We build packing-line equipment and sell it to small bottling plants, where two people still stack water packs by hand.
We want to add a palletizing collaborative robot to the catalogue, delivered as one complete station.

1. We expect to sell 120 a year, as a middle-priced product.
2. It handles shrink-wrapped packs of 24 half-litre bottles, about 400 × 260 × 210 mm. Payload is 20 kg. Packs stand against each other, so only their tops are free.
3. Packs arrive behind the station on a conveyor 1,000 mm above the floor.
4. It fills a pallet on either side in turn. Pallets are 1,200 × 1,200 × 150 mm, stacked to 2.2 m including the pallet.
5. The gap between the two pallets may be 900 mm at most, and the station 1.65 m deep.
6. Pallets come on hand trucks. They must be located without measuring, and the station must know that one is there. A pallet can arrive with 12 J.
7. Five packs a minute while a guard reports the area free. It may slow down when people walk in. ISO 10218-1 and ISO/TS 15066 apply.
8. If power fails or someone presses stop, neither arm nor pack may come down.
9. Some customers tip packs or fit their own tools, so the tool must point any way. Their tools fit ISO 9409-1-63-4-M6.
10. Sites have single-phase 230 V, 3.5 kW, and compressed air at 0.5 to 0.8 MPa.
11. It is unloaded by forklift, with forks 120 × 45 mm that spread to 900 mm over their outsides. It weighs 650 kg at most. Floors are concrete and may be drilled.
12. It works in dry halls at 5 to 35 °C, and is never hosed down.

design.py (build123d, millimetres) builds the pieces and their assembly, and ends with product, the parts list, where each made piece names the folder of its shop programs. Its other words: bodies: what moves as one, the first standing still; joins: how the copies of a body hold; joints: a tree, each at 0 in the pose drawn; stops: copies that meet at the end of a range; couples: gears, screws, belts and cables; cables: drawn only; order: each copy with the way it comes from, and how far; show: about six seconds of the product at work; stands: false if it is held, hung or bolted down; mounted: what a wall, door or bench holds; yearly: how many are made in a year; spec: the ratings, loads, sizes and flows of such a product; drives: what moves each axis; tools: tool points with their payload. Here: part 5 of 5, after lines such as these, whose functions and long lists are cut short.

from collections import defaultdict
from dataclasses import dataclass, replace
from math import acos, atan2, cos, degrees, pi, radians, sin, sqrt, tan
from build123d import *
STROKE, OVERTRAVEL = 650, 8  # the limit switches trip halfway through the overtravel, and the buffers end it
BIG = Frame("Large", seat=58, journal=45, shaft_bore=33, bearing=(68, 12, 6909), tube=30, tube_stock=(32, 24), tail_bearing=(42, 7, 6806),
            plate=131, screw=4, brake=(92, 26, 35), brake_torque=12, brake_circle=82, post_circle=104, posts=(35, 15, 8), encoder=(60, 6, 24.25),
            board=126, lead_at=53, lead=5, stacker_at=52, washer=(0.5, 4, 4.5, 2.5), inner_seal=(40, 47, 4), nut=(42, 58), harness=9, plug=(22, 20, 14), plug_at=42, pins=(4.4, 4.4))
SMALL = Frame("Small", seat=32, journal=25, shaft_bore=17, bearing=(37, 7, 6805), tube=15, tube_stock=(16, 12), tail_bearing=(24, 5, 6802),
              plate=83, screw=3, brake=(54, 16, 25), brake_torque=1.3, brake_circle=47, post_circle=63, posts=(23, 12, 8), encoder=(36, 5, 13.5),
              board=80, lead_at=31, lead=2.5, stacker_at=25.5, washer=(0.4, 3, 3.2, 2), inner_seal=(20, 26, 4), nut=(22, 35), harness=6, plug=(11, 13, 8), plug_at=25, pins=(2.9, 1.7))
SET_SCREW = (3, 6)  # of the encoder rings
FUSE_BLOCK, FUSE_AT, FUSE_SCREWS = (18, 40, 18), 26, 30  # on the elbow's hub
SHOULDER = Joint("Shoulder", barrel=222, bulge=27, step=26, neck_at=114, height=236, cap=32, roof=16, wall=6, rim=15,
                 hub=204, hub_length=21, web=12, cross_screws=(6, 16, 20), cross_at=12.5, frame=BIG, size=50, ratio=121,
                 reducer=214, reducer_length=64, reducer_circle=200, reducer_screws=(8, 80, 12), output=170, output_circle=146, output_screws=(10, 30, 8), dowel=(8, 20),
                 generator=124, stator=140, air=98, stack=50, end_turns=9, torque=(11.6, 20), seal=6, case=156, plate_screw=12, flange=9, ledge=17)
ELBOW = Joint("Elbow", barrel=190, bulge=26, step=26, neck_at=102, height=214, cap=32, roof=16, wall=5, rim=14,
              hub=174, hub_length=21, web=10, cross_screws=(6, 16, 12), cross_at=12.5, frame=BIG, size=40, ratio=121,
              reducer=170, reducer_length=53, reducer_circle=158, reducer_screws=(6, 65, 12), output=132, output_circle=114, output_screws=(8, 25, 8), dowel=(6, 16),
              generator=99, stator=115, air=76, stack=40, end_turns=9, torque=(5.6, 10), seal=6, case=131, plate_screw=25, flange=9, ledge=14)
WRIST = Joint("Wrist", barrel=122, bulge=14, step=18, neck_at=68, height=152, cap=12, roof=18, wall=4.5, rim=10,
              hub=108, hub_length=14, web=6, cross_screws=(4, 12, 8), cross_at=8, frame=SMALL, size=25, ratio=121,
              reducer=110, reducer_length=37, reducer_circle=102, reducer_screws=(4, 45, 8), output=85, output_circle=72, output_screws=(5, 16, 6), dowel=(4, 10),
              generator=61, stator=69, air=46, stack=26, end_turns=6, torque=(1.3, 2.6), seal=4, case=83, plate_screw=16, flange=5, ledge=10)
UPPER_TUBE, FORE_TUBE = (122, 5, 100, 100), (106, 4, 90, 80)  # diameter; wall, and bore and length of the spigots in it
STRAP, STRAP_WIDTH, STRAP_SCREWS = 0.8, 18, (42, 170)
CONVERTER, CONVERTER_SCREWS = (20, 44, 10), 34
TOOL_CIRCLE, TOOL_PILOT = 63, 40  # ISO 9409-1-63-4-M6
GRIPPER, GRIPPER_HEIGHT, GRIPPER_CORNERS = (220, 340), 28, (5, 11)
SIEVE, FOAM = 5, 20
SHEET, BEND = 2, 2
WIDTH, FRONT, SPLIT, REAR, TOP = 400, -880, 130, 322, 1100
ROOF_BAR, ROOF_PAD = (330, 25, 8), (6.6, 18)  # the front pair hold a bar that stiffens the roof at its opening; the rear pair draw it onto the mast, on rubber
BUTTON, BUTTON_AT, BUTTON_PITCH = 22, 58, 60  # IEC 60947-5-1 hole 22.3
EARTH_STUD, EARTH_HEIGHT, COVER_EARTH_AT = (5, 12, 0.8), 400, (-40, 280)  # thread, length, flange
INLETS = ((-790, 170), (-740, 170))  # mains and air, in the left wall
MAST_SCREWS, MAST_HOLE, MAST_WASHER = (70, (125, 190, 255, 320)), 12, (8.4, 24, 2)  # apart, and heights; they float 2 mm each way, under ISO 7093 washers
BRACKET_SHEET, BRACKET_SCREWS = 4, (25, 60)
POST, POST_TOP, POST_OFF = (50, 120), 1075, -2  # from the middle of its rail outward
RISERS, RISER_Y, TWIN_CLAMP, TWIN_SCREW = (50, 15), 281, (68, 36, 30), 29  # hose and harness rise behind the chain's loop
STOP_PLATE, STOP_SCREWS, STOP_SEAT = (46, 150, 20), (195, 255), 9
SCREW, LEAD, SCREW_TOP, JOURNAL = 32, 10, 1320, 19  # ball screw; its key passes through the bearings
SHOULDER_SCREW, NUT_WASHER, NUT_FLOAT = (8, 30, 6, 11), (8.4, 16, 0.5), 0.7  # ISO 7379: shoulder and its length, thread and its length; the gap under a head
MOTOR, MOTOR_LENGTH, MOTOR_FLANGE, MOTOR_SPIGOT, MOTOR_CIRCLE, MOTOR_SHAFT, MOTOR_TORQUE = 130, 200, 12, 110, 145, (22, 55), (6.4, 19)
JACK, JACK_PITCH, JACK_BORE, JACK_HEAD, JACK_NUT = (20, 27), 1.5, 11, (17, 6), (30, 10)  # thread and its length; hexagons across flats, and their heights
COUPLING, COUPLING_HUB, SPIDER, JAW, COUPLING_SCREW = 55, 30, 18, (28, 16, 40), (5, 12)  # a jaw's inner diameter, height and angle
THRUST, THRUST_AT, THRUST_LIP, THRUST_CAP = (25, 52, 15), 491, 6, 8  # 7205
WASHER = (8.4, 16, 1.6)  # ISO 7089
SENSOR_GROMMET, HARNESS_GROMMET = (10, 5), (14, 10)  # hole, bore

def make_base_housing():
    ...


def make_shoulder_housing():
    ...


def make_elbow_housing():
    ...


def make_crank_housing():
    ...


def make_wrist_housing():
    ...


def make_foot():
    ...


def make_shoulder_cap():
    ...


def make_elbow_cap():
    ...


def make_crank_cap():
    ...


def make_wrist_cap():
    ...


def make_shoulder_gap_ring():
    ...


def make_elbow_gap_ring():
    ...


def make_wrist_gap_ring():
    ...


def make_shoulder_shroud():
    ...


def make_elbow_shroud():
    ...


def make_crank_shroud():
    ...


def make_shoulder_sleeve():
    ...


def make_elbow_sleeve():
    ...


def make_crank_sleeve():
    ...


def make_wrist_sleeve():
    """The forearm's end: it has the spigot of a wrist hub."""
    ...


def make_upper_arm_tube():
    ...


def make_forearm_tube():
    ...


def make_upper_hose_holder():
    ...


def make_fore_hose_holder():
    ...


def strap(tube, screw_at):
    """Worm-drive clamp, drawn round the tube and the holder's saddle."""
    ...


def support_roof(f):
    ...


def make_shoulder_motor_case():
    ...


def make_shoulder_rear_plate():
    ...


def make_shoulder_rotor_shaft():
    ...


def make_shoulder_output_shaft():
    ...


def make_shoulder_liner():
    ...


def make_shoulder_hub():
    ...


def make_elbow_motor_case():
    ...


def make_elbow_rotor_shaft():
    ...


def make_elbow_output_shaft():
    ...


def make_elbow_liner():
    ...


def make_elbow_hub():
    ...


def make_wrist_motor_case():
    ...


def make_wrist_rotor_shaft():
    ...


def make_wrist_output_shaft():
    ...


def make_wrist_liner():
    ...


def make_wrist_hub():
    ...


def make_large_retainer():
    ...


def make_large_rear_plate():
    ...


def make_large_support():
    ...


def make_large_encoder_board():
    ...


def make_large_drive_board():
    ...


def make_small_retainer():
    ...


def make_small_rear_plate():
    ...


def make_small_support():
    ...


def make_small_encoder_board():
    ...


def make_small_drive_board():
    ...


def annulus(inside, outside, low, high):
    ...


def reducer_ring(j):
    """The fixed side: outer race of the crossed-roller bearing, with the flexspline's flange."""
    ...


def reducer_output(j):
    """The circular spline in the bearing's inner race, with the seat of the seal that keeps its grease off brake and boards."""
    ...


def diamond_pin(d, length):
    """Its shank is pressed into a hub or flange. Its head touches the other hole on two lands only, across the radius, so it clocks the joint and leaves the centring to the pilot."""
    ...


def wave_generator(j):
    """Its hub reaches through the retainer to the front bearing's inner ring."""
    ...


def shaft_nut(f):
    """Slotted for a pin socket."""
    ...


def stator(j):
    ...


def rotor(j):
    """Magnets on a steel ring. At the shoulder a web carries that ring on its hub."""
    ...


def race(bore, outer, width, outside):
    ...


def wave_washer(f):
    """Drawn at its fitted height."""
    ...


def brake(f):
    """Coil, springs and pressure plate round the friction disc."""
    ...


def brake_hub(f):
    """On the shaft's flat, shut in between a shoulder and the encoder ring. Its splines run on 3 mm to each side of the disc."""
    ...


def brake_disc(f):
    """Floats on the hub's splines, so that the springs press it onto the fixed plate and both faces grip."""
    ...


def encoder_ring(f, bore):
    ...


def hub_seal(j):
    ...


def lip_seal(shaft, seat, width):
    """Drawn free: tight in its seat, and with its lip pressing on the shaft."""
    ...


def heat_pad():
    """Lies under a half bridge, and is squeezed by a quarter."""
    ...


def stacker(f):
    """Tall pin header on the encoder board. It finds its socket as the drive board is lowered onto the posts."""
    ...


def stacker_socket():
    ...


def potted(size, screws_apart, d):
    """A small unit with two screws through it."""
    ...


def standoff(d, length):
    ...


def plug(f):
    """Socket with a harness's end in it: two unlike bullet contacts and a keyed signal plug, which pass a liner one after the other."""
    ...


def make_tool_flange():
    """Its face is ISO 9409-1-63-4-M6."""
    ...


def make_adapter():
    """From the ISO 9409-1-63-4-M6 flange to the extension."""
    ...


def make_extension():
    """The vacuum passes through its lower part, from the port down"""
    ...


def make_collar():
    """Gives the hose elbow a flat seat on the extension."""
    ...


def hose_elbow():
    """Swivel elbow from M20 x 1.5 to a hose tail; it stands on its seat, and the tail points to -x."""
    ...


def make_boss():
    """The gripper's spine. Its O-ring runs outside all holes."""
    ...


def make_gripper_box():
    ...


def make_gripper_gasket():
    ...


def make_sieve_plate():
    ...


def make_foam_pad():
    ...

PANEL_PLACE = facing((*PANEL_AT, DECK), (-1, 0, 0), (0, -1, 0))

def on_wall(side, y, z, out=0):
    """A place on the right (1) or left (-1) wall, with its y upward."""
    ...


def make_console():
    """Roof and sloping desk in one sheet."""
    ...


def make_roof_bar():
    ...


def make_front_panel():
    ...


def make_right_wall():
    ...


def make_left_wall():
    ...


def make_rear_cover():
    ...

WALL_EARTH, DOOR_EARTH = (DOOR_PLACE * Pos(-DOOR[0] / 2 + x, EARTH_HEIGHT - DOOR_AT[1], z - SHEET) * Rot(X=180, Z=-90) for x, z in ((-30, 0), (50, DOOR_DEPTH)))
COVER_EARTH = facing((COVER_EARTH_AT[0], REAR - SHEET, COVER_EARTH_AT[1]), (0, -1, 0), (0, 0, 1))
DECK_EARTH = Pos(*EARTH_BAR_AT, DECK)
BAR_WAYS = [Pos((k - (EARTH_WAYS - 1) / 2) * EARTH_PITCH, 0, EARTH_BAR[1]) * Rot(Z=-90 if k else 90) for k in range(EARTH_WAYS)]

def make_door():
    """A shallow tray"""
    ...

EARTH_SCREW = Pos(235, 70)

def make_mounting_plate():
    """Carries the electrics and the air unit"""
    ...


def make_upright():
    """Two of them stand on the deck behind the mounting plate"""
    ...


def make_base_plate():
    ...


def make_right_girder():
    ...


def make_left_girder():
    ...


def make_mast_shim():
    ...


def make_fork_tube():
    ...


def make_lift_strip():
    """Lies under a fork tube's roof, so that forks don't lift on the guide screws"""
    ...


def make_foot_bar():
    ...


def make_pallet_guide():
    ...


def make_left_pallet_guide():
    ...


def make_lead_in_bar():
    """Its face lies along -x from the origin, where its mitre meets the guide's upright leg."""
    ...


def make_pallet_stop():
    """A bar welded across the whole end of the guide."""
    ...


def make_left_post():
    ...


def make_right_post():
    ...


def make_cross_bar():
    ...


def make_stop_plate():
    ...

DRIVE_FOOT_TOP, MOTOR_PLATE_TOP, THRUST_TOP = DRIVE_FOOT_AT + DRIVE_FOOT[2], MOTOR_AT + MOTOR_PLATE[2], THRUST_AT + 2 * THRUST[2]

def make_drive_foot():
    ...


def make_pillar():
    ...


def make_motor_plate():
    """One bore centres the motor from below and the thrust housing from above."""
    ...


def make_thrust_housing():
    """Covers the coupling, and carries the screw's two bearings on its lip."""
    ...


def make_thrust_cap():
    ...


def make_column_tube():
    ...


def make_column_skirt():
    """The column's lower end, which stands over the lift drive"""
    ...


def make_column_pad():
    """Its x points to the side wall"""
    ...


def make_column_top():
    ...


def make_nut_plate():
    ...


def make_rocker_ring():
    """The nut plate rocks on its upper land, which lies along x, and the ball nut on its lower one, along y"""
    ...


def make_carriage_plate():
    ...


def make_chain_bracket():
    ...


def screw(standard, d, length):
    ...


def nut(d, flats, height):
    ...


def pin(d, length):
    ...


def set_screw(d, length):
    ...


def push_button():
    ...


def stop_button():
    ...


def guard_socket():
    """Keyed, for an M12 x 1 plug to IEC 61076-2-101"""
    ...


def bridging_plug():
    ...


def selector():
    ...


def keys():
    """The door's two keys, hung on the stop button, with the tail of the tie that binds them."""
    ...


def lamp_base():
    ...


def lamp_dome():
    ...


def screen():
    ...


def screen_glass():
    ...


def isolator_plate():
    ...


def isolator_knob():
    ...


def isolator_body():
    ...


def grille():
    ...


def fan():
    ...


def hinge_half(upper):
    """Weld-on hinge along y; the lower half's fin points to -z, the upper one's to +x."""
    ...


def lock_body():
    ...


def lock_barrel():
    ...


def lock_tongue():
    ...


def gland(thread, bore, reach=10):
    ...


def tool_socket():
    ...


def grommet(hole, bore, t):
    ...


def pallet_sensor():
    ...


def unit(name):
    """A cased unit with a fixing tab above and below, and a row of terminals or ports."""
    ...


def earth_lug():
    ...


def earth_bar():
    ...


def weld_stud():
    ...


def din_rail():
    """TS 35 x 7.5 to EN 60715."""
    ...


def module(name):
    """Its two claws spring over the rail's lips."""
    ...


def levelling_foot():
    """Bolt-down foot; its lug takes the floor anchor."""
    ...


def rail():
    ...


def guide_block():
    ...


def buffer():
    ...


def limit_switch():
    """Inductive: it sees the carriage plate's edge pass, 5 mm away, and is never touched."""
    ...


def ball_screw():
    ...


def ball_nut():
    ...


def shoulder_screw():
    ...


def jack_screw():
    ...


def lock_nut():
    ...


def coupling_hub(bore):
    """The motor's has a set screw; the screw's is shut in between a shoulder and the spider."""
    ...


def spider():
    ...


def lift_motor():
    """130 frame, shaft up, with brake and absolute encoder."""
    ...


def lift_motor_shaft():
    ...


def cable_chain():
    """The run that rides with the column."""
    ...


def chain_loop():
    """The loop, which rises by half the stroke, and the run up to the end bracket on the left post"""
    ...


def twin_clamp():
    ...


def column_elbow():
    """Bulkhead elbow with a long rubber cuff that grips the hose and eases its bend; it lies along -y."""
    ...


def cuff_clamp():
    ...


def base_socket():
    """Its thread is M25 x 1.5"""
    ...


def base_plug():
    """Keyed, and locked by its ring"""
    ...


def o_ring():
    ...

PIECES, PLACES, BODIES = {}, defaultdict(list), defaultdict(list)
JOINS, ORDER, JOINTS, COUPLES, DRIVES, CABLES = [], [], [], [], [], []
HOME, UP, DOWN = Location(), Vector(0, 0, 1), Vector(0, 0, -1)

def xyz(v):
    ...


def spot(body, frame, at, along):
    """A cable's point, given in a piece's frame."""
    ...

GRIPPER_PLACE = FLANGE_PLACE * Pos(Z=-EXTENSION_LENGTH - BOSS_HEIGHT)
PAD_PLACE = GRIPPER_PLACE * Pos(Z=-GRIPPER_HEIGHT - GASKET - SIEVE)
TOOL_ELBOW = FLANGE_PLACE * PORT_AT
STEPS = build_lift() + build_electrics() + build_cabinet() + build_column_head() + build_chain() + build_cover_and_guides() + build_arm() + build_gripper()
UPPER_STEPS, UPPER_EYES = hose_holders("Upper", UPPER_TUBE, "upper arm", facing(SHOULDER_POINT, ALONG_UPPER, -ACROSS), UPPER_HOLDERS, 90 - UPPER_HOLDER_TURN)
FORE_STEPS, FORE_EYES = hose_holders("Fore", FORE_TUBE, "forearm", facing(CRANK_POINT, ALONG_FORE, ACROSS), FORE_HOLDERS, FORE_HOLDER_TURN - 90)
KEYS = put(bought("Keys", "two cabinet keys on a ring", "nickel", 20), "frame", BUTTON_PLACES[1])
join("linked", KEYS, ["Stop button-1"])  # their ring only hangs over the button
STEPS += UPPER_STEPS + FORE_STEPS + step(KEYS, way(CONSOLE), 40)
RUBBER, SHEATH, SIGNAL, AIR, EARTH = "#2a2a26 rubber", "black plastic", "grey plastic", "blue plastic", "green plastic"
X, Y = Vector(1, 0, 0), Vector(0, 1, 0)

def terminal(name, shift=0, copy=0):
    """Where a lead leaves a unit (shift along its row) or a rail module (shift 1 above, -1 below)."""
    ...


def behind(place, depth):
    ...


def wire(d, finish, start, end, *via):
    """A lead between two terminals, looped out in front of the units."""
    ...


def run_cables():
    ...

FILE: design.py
def run_earths():
    def tail(body, place):
        return spot(body, place, (-17, 0, 2.5), (-1, 0, 0))

    def earth(start, end, *via):
        wire(4, EARTH, start, end, *[("frame", *p) for p in via])

    inlet, wall, door, control, cover, row, drive, arm, panel = (tail("frame", DECK_EARTH * p) for p in BAR_WAYS)
    on_stud, lie, (x, z) = Pos(Z=EARTH_STUD[2]), DRIVE_FOOT_TOP + 6, COVER_EARTH_AT
    earth(behind(on_wall(-1, *INLETS[0]), 14), inlet, ((-125, -820, 130), (1, 0, -1)))
    earth(wall, tail("frame", WALL_EARTH * on_stud), ((-160, -620, lie), Y), ((-165, -220, lie), Y))
    earth(door, tail("door", DOOR_EARTH * on_stud), ((-145, -620, lie), Y), ((-150, -200, lie), Y), ((-150, -120, 210), UP),
          ((-150, -120, EARTH_HEIGHT - 40), UP), ((-155, -142, EARTH_HEIGHT - 18), -Y), ((-160, -164, EARTH_HEIGHT - 40), DOWN), ((-170, -200, EARTH_HEIGHT - 110), -Y))
    earth(cover, tail("frame", COVER_EARTH * on_stud), ((-30, -620, lie), Y), ((-30, RISER_Y - 40, lie), Y), ((-30, RISER_Y, lie + 40), UP),  # a loop lets the cover be set down
          ((-30, RISER_Y, z + 120), UP), ((-55, 290, z + 145), -X), ((x - 40, 300, z + 120), DOWN), ((x - 40, 310, z - 30), DOWN), ((x - 20, 314, z - 50), X))
    earth(panel, spot("frame", PANEL_PLACE * EARTH_SCREW, (-13, 0, 5), (0, 0, 1)), ((55, -720, 140), (1, 0, 0.6)))
    for start, end in ((control, terminal("Control supply", -1)), (row, terminal("Terminal row", -1)), (drive, terminal("Lift drive", 0)), (arm, terminal("Arm supply", 120))):
        lane, y = min(start[1].X, end[1].X - 50), end[1].Y
        earth(start, end, ((lane, y, 250), UP), ((lane, y, end[1].Z - 50), UP))


run_cables()
run_earths()


def copies(name, piece):
    return [place * piece for place in PLACES[name]]


if __name__ == "__main__":
    assembly = Compound(children=[
        *copies("Base plate", make_base_plate()),  # Base plate
        *copies("Fork tube", make_fork_tube()),  # Fork tube
        *copies("Lift strip", make_lift_strip()),  # Lift strip
        *copies("Foot bar", make_foot_bar()),  # Foot bar
        *copies("Left post", make_left_post()),  # Left post
        *copies("Right post", make_right_post()),  # Right post
        *copies("Cross bar", make_cross_bar()),  # Cross bar
        *copies("Upright", make_upright()),  # Upright
        *copies("Right girder", make_right_girder()),  # Right girder
        *copies("Left girder", make_left_girder()),  # Left girder
        *copies("Thrust housing", make_thrust_housing()),  # Thrust housing
        *copies("Thrust cap", make_thrust_cap()),  # Thrust cap
        *copies("Column tube", make_column_tube()),  # Column tube
        *copies("Column skirt", make_column_skirt()),  # Column skirt
        *copies("Column pad", make_column_pad()),  # Column pad
        *copies("Nut plate", make_nut_plate()),  # Nut plate
        *copies("Column top", make_column_top()),  # Column top
        *copies("Carriage plate", make_carriage_plate()),  # Carriage plate
        *copies("Stop plate", make_stop_plate()),  # Stop plate
        *copies("Motor plate", make_motor_plate()),  # Motor plate
        *copies("Drive foot", make_drive_foot()),  # Drive foot
        *copies("Pillar", make_pillar()),  # Pillar
        *copies("Mounting plate", make_mounting_plate()),  # Mounting plate
        *copies("Console", make_console()),  # Console
        *copies("Front panel", make_front_panel()),  # Front panel
        *copies("Right wall", make_right_wall()),  # Right wall
        *copies("Left wall", make_left_wall()),  # Left wall
        *copies("Door", make_door()),  # Door
        *copies("Rear cover", make_rear_cover()),  # Rear cover
        *copies("Pallet guide", make_pallet_guide()),  # Pallet guide
        *copies("Left pallet guide", make_left_pallet_guide()),  # Left pallet guide
        *copies("Foot", make_foot()),  # Foot
        *copies("Chain bracket", make_chain_bracket()),  # Chain bracket
        *copies("Shoulder rotor shaft", make_shoulder_rotor_shaft()),  # Shoulder rotor shaft
        *copies("Shoulder motor case", make_shoulder_motor_case()),  # Shoulder motor case
        *copies("Shoulder rear plate", make_shoulder_rear_plate()),  # Shoulder rear plate
        *copies("Large rear plate", make_large_rear_plate()),  # Large rear plate
        *copies("Shoulder output shaft", make_shoulder_output_shaft()),  # Shoulder output shaft
        *copies("Large encoder board", make_large_encoder_board()),  # Large encoder board
        *copies("Large support", make_large_support()),  # Large support
        *copies("Large drive board", make_large_drive_board()),  # Large drive board
        *copies("Base housing", make_base_housing()),  # Base housing
        *copies("Shoulder liner", make_shoulder_liner()),  # Shoulder liner
        *copies("Shoulder hub", make_shoulder_hub()),  # Shoulder hub
        *copies("Shoulder gap ring", make_shoulder_gap_ring()),  # Shoulder gap ring
        *copies("Shoulder housing", make_shoulder_housing()),  # Shoulder housing
        *copies("Upper arm tube", make_upper_arm_tube()),  # Upper arm tube
        *copies("Shoulder sleeve", make_shoulder_sleeve()),  # Shoulder sleeve

        *copies("Elbow sleeve", make_elbow_sleeve()),  # Elbow sleeve
        *copies("Shoulder shroud", make_shoulder_shroud()),  # Shoulder shroud
        *copies("Elbow rotor shaft", make_elbow_rotor_shaft()),  # Elbow rotor shaft
        *copies("Elbow motor case", make_elbow_motor_case()),  # Elbow motor case
        *copies("Elbow output shaft", make_elbow_output_shaft()),  # Elbow output shaft
        *copies("Elbow housing", make_elbow_housing()),  # Elbow housing
        *copies("Elbow liner", make_elbow_liner()),  # Elbow liner
        *copies("Elbow hub", make_elbow_hub()),  # Elbow hub
        *copies("Elbow shroud", make_elbow_shroud()),  # Elbow shroud
        *copies("Crank housing", make_crank_housing()),  # Crank housing
        *copies("Elbow gap ring", make_elbow_gap_ring()),  # Elbow gap ring
        *copies("Forearm tube", make_forearm_tube()),  # Forearm tube
        *copies("Crank sleeve", make_crank_sleeve()),  # Crank sleeve
        *copies("Wrist sleeve", make_wrist_sleeve()),  # Wrist sleeve
        *copies("Crank shroud", make_crank_shroud()),  # Crank shroud
        *copies("Wrist rotor shaft", make_wrist_rotor_shaft()),  # Wrist rotor shaft
        *copies("Wrist motor case", make_wrist_motor_case()),  # Wrist motor case
        *copies("Small rear plate", make_small_rear_plate()),  # Small rear plate
        *copies("Wrist output shaft", make_wrist_output_shaft()),  # Wrist output shaft
        *copies("Small encoder board", make_small_encoder_board()),  # Small encoder board
        *copies("Small support", make_small_support()),  # Small support
        *copies("Small drive board", make_small_drive_board()),  # Small drive board
        *copies("Wrist housing", make_wrist_housing()),  # Wrist housing
        *copies("Wrist liner", make_wrist_liner()),  # Wrist liner
        *copies("Wrist hub", make_wrist_hub()),  # Wrist hub
        *copies("Forearm gap ring", make_wrist_gap_ring()),  # Forearm gap ring
        *copies("Wrist gap ring", make_wrist_gap_ring()),  # Wrist gap ring
        *copies("Tool flange", make_tool_flange()),  # Tool flange
        *copies("Shoulder cap", make_shoulder_cap()),  # Shoulder cap
        *copies("Elbow cap", make_elbow_cap()),  # Elbow cap
        *copies("Crank cap", make_crank_cap()),  # Crank cap
        *copies("Wrist cap", make_wrist_cap()),  # Wrist cap
        *copies("Adapter", make_adapter()),  # Adapter
        *copies("Extension", make_extension()),  # Extension
        *copies("Collar", make_collar()),  # Collar
        *copies("Boss", make_boss()),  # Boss
        *copies("Gripper box", make_gripper_box()),  # Gripper box
        *copies("Gripper gasket", make_gripper_gasket()),  # Gripper gasket
        *copies("Sieve plate", make_sieve_plate()),  # Sieve plate
        *copies("Foam pad", make_foam_pad()),  # Foam pad
        *copies("Upper hose holder", make_upper_hose_holder()),  # Upper hose holder
        *copies("Fore hose holder", make_fore_hose_holder()),  # Fore hose holder
        *copies("Large retainer", make_large_retainer()),  # Large retainer
        *copies("Small retainer", make_small_retainer()),  # Small retainer
        *copies("Mast shim", make_mast_shim()),  # Mast shim
        *copies("Rocker ring", make_rocker_ring()),  # Rocker ring
        *copies("Lead in bar", make_lead_in_bar()),  # Lead in bar
        *copies("Pallet stop", make_pallet_stop()),  # Pallet stop
        *copies("Roof bar", make_roof_bar()),  # Roof bar
        *copies("Roof screw", screw("ISO7380", 6, 16)),  # Roof screw
        *copies("Roof pad", annulus(*ROOF_PAD, POST_TOP + STOP_PLATE[2] - (TOP - SHEET), 0)),  # Roof pad
        *copies("Earth bar", earth_bar()),  # Earth bar
        *copies("Earth lug", earth_lug()),  # Earth lug
        *copies("Rail", rail()),  # Rail
        *copies("Buffer", buffer()),  # Buffer
        *copies("Limit switch", limit_switch()),  # Limit switch
        *copies("Bearing 7205 inner", race(*THRUST, False)),  # Bearing 7205 inner
        *copies("Bearing 7205 outer", race(*THRUST, True)),  # Bearing 7205 outer
        *copies("Guide block", guide_block()),  # Guide block
        *copies("Ball screw", ball_screw()),  # Ball screw
        *copies("Ball nut", ball_nut()),  # Ball nut
        *copies("Shoulder screw", shoulder_screw()),  # Shoulder screw
        *copies("Wave washer M8", annulus(*NUT_WASHER[:2], 0, NUT_WASHER[2])),  # Wave washer M8
        *copies("Jack screw", jack_screw()),  # Jack screw
        *copies("Jack nut", nut(JACK[0], *JACK_NUT)),  # Jack nut
        *copies("Lock nut", lock_nut()),  # Lock nut
        *copies("Lift motor", lift_motor()),  # Lift motor
        *copies("Lift motor shaft", lift_motor_shaft()),  # Lift motor shaft
        *copies("Motor hub", coupling_hub(MOTOR_SHAFT[0])),  # Motor hub
        *copies("Screw hub", coupling_hub(JOURNAL)),  # Screw hub
        *copies("Coupling spider", spider()),  # Coupling spider
        *copies("Levelling foot", levelling_foot()),  # Levelling foot
        *copies("Robot controller", unit("Robot controller")),  # Robot controller
        *copies("Lift drive", unit("Lift drive")),  # Lift drive
        *copies("Brake chopper", unit("Brake chopper")),  # Brake chopper
        *copies("Arm supply", unit("Arm supply")),  # Arm supply
        *copies("Air unit", unit("Air unit")),  # Air unit
        *copies("Ejector", unit("Ejector")),  # Ejector
        *copies("Safety controller", unit("Safety controller")),  # Safety controller
        *copies("Guard socket", guard_socket()),  # Guard socket
        *copies("Bridging plug", bridging_plug()),  # Bridging plug
        *copies("DIN rail", din_rail()),  # DIN rail
        *copies("Breaker", module("Breaker")),  # Breaker
        *copies("Contactor", module("Contactor")),  # Contactor
        *copies("Control supply", module("Control supply")),  # Control supply
        *copies("Safety relay", module("Safety relay")),  # Safety relay
        *copies("IO module", module("IO module")),  # IO module
        *copies("Terminal row", module("Terminal row")),  # Terminal row
        *copies("Hinge pin", hinge_half(False)),  # Hinge pin
        *copies("Hinge socket", hinge_half(True)),  # Hinge socket
        *copies("Earth stud", weld_stud()),  # Earth stud
        *copies("Lock", lock_body()),  # Lock
        *copies("Lock barrel", lock_barrel()),  # Lock barrel
        *copies("Panel nut", nut(BUTTON, 26, 5)),  # Panel nut
        *copies("Lock tongue", lock_tongue()),  # Lock tongue
        *copies("Screen", screen()),  # Screen
        *copies("Screen glass", screen_glass()),  # Screen glass
        *copies("Selector", selector()),  # Selector
        *copies("Stop button", stop_button()),  # Stop button
        *copies("Push button", push_button()),  # Push button
        *copies("White lamp", lamp_base()),  # White lamp
        *copies("White lamp dome", lamp_dome()),  # White lamp dome
        *copies("Green lamp", lamp_base()),  # Green lamp
        *copies("Green lamp dome", lamp_dome()),  # Green lamp dome
        *copies("Isolator", isolator_body()),  # Isolator
        *copies("Isolator plate", isolator_plate()),  # Isolator plate
        *copies("Isolator knob", isolator_knob()),  # Isolator knob
        *copies("Grille", grille()),  # Grille
        *copies("Fan", fan()),  # Fan
        *copies("Inlet gland", gland(BUTTON, 12.5)),  # Inlet gland
        *copies("Grommet", grommet(*SENSOR_GROMMET, SHEET)),  # Grommet
        *copies("Pallet sensor", pallet_sensor()),  # Pallet sensor
        *copies("Sensor nut", nut(12, 17, 4)),  # Sensor nut
        *copies("Base socket", base_socket()),  # Base socket
        *copies("Base plug", base_plug()),  # Base plug
        *copies("Twin clamp", twin_clamp()),  # Twin clamp
        *copies("Cable chain", cable_chain()),  # Cable chain
        *copies("Chain loop", chain_loop()),  # Chain loop
        *copies("Harness grommet", grommet(*HARNESS_GROMMET, BRACKET_SHEET)),  # Harness grommet
        *copies("Column elbow", column_elbow()),  # Column elbow
        *copies("Cuff clamp", cuff_clamp()),  # Cuff clamp
        *copies("Shoulder rotor", rotor(SHOULDER)),  # Shoulder rotor
        *copies("Bearing 6909 inner", race(BIG.journal, *BIG.bearing[:2], False)),  # Bearing 6909 inner
        *copies("Bearing 6909 outer", race(BIG.journal, *BIG.bearing[:2], True)),  # Bearing 6909 outer
        *copies("Shoulder stator", stator(SHOULDER)),  # Shoulder stator
        *copies("Large wave washer", wave_washer(BIG)),  # Large wave washer
        *copies("Large brake", brake(BIG)),  # Large brake
        *copies("Large shaft nut", shaft_nut(BIG)),  # Large shaft nut
        *copies("Large brake hub", brake_hub(BIG)),  # Large brake hub
        *copies("Large brake disc", brake_disc(BIG)),  # Large brake disc
        *copies("Large motor encoder ring", encoder_ring(BIG, BIG.journal - 4)),  # Large motor encoder ring
        *copies("Shoulder reducer", reducer_ring(SHOULDER)),  # Shoulder reducer
        *copies("Shoulder reducer output", reducer_output(SHOULDER)),  # Shoulder reducer output
        *copies("Shoulder wave generator", wave_generator(SHOULDER)),  # Shoulder wave generator
        *copies("Large output encoder ring", encoder_ring(BIG, BIG.tube)),  # Large output encoder ring
        *copies("Standoff M4x35", standoff(4, 35)),  # Standoff M4x35
        *copies("Bearing 6806 inner", race(BIG.tube, *BIG.tail_bearing[:2], False)),  # Bearing 6806 inner
        *copies("Bearing 6806 outer", race(BIG.tube, *BIG.tail_bearing[:2], True)),  # Bearing 6806 outer
        *copies("Large lead grommet", grommet(BIG.lead + 2, BIG.lead + 0.5, support_roof(BIG))),  # Large lead grommet
        *copies("Standoff M4x8", standoff(4, 8)),  # Standoff M4x8
        *copies("Heat pad", heat_pad()),  # Heat pad
        *copies("Large plug", plug(BIG)),  # Large plug
        *copies("Large inner seal", lip_seal(*BIG.inner_seal)),  # Large inner seal
        *copies("Large stacker", stacker(BIG)),  # Large stacker
        *copies("Stacker socket", stacker_socket()),  # Stacker socket
        *copies("Shoulder seal", lip_seal(*hub_seal(SHOULDER))),  # Shoulder seal
        *copies("Elbow rotor", rotor(ELBOW)),  # Elbow rotor
        *copies("Elbow stator", stator(ELBOW)),  # Elbow stator
        *copies("Elbow reducer", reducer_ring(ELBOW)),  # Elbow reducer
        *copies("Elbow reducer output", reducer_output(ELBOW)),  # Elbow reducer output
        *copies("Elbow wave generator", wave_generator(ELBOW)),  # Elbow wave generator
        *copies("Elbow seal", lip_seal(*hub_seal(ELBOW))),  # Elbow seal
        *copies("Wrist fuse", potted(FUSE_BLOCK, FUSE_SCREWS, 4)),  # Wrist fuse
        *copies("Wrist rotor", rotor(WRIST)),  # Wrist rotor
        *copies("Bearing 6805 inner", race(SMALL.journal, *SMALL.bearing[:2], False)),  # Bearing 6805 inner
        *copies("Bearing 6805 outer", race(SMALL.journal, *SMALL.bearing[:2], True)),  # Bearing 6805 outer
        *copies("Wrist stator", stator(WRIST)),  # Wrist stator
        *copies("Small wave washer", wave_washer(SMALL)),  # Small wave washer
        *copies("Small brake", brake(SMALL)),  # Small brake
        *copies("Small shaft nut", shaft_nut(SMALL)),  # Small shaft nut
        *copies("Small brake hub", brake_hub(SMALL)),  # Small brake hub
        *copies("Small brake disc", brake_disc(SMALL)),  # Small brake disc
        *copies("Small motor encoder ring", encoder_ring(SMALL, SMALL.journal - 4)),  # Small motor encoder ring
        *copies("Wrist reducer", reducer_ring(WRIST)),  # Wrist reducer
        *copies("Wrist reducer output", reducer_output(WRIST)),  # Wrist reducer output
        *copies("Wrist wave generator", wave_generator(WRIST)),  # Wrist wave generator
        *copies("Small output encoder ring", encoder_ring(SMALL, SMALL.tube)),  # Small output encoder ring
        *copies("Standoff M3x23", standoff(3, 23)),  # Standoff M3x23
        *copies("Standoff M3x12", standoff(3, 12)),  # Standoff M3x12
        *copies("Bearing 6802 inner", race(SMALL.tube, *SMALL.tail_bearing[:2], False)),  # Bearing 6802 inner
        *copies("Bearing 6802 outer", race(SMALL.tube, *SMALL.tail_bearing[:2], True)),  # Bearing 6802 outer
        *copies("Small lead grommet", grommet(SMALL.lead + 2, SMALL.lead + 0.5, support_roof(SMALL))),  # Small lead grommet
        *copies("Standoff M3x8", standoff(3, 8)),  # Standoff M3x8
        *copies("Small plug", plug(SMALL)),  # Small plug
        *copies("Small inner seal", lip_seal(*SMALL.inner_seal)),  # Small inner seal
        *copies("Small stacker", stacker(SMALL)),  # Small stacker
        *copies("Wrist seal", lip_seal(*hub_seal(WRIST))),  # Wrist seal
        *copies("Tool converter", potted(CONVERTER, CONVERTER_SCREWS, 3)),  # Tool converter
        *copies("Tool socket", tool_socket()),  # Tool socket
        *copies("Tool elbow", hose_elbow()),  # Tool elbow
        *copies("O ring", o_ring()),  # O ring
        *copies("Upper strap", strap(UPPER_TUBE, STRAP_SCREWS[0])),  # Upper strap
        *copies("Fore strap", strap(FORE_TUBE, STRAP_SCREWS[1])),  # Fore strap
        *copies("Keys", keys()),  # Keys
        *copies("Screw M5x8", screw("ISO4762", 5, 8)),  # Screw M5x8
        *copies("Screw M6x25", screw("ISO4762", 6, 25)),  # Screw M6x25
        *copies("Screw M3x22", screw("ISO4762", 3, 22)),  # Screw M3x22
        *copies("Screw M6x22", screw("ISO4762", 6, 22)),  # Screw M6x22
        *copies("Screw M8x25", screw("ISO4762", 8, 25)),  # Screw M8x25
        *copies("Washer M8", annulus(*WASHER[:2], 0, WASHER[2])),  # Washer M8
        *copies("Screw M8x20", screw("ISO4762", 8, 20)),  # Screw M8x20
        *copies("Screw M6x14", screw("ISO4762", 6, 14)),  # Screw M6x14
        *copies("Set screw M5x12", set_screw(*COUPLING_SCREW)),  # Set screw M5x12
        *copies("Set screw M3x6", set_screw(*SET_SCREW)),  # Set screw M3x6
        *copies("Nut M16", nut(16, 24, 14.8)),  # Nut M16
        *copies("Nut M5", nut(5, 8, 4.7)),  # Nut M5
        *copies("Screw M6x8", screw("ISO4762", 6, 8)),  # Screw M6x8
        *copies("Nut M4", nut(4, 7, 3.2)),  # Nut M4
        *copies("Screw M4x16", screw("ISO4762", 4, 16)),  # Screw M4x16
        *copies("Screw M4x45", screw("ISO4762", 4, 45)),  # Screw M4x45
        *copies("Screw M4x8", screw("ISO4762", 4, 8)),  # Screw M4x8
        *copies("Button screw M6x12", screw("ISO7380", 6, 12)),  # Button screw M6x12
        *copies("Nut M8", nut(8, 13, 6.8)),  # Nut M8
        *copies("Dowel 8x20", pin(8, 20)),  # Dowel 8x20
        *copies("Screw M12x55", screw("ISO4762", 12, 55)),  # Screw M12x55
        *copies("Screw M4x12", screw("ISO4762", 4, 12)),  # Screw M4x12
        *copies("Screw M4x25", screw("ISO4762", 4, 25)),  # Screw M4x25
        *copies("Screw M4x35", screw("ISO4762", 4, 35)),  # Screw M4x35
        *copies("Screw M10x30", screw("ISO4762", 10, 30)),  # Screw M10x30
        *copies("Dowel 6x16", pin(6, 16)),  # Dowel 6x16
        *copies("Countersunk screw M6x16", screw("ISO10642", 6, 16)),  # Countersunk screw M6x16
        *copies("Screw M3x16", screw("ISO4762", 3, 16)),  # Screw M3x16
        *copies("Screw M3x25", screw("ISO4762", 3, 25)),  # Screw M3x25
        *copies("Screw M3x6", screw("ISO4762", 3, 6)),  # Screw M3x6
        *copies("Screw M4x30", screw("ISO4762", 4, 30)),  # Screw M4x30
        *copies("Dowel 4x10", pin(4, 10)),  # Dowel 4x10
        *copies("Screw M5x16", screw("ISO4762", 5, 16)),  # Screw M5x16
        *copies("Countersunk screw M4x12", screw("ISO10642", 4, 12)),  # Countersunk screw M4x12
        *copies("Screw M3x12", screw("ISO4762", 3, 12)),  # Screw M3x12
        *copies("Screw M6x20", screw("ISO4762", 6, 20)),  # Screw M6x20
        *copies("Screw M5x20", screw("ISO4762", 5, 20)),  # Screw M5x20
        *copies("Screw M6x16", screw("ISO4762", 6, 16)),  # Screw M6x16
        *copies("Countersunk screw M8x25", screw("ISO10642", 8, 25)),  # Countersunk screw M8x25
        *copies("Screw M8x40", screw("ISO4762", 8, 40)),  # Screw M8x40
        *copies("Screw M8x45", screw("ISO4762", 8, 45)),  # Screw M8x45
        *copies("Button screw M8x30", screw("ISO7380", 8, 30)),  # Button screw M8x30
        *copies("Wide washer M8", annulus(*MAST_WASHER[:2], 0, MAST_WASHER[2])),  # Wide washer M8
        *copies("Screw M6x40", screw("ISO4762", 6, 40)),  # Screw M6x40
        *copies("Countersunk screw M3x8", screw("ISO10642", 3, 8)),  # Countersunk screw M3x8
        *copies("Screw M8x80", screw("ISO4762", 8, 80)),  # Screw M8x80
        *copies("Dowel 6x8", pin(6, 8)),  # Dowel 6x8
        *copies("Diamond pin 8x20", diamond_pin(*SHOULDER.dowel)),  # Diamond pin 8x20
        *copies("Diamond pin 6x16", diamond_pin(*ELBOW.dowel)),  # Diamond pin 6x16
        *copies("Diamond pin 4x10", diamond_pin(*WRIST.dowel)),  # Diamond pin 4x10
        *copies("Screw M6x65", screw("ISO4762", 6, 65)),  # Screw M6x65
    ])

product = {
    "name": "Palletizing collaborative robot on a lifting column",
    "yearly": 120,
    "pieces": PIECES,
    "bodies": dict(BODIES),
    "joins": JOINS,
    "joints": JOINTS,
    "stops": [{"joint": "lift", "at": -OVERTRAVEL, "between": ["Carriage plate-1", "Buffer-1"]}, {"joint": "lift", "at": STROKE + OVERTRAVEL, "between": ["Carriage plate-1", "Buffer-3"]}],
    "couples": COUPLES,
    "drives": DRIVES,
    "tools": [{"on": "Foam pad-1", "at": xyz((PAD_PLACE * Pos(Z=-FOAM)).position), "payload_kg": 20}],
    "cables": CABLES,
    "order": ORDER + STEPS,
    "stands": False,
    "mounted": [f"Levelling foot-{k}" for k in range(1, 5)],
    "show": [
        {"move": {"J2": 28, "J3": 2, "J4": -30}, "seconds": 1},
        {"move": {"lift": 400, "J2": 0, "J3": 0, "J4": 0, "J5": 12}, "seconds": 1.5},
        {"move": {"J1": -85, "J2": -8, "J3": 18, "J4": -10, "J5": 0, "J6": 90}, "seconds": 1.3},
        {"move": {"lift": 150, "J2": 10, "J3": 32, "J4": -42}, "seconds": 1.1},
        {"move": {"lift": 0, "J1": 0, "J2": 0, "J3": 0, "J4": 0, "J6": 0}, "seconds": 1.5}],
    "spec": {"grams": 570000, "volts": 230, "watts": 3500, "mates": [["Tool flange-1", f"PCD {TOOL_CIRCLE}"]],
             # the gripper's pressure is a vacuum, 0.7 bar under the room's at most
             "flows": [{"of": "air", "bar": 0.7, "in": xyz((GRIPPER_PLACE * Pos(Z=-GRIPPER_HEIGHT / 2)).position), "out": xyz((TOOL_ELBOW * Pos(-20, 0, 20)).position), "bore": 12}]},
}
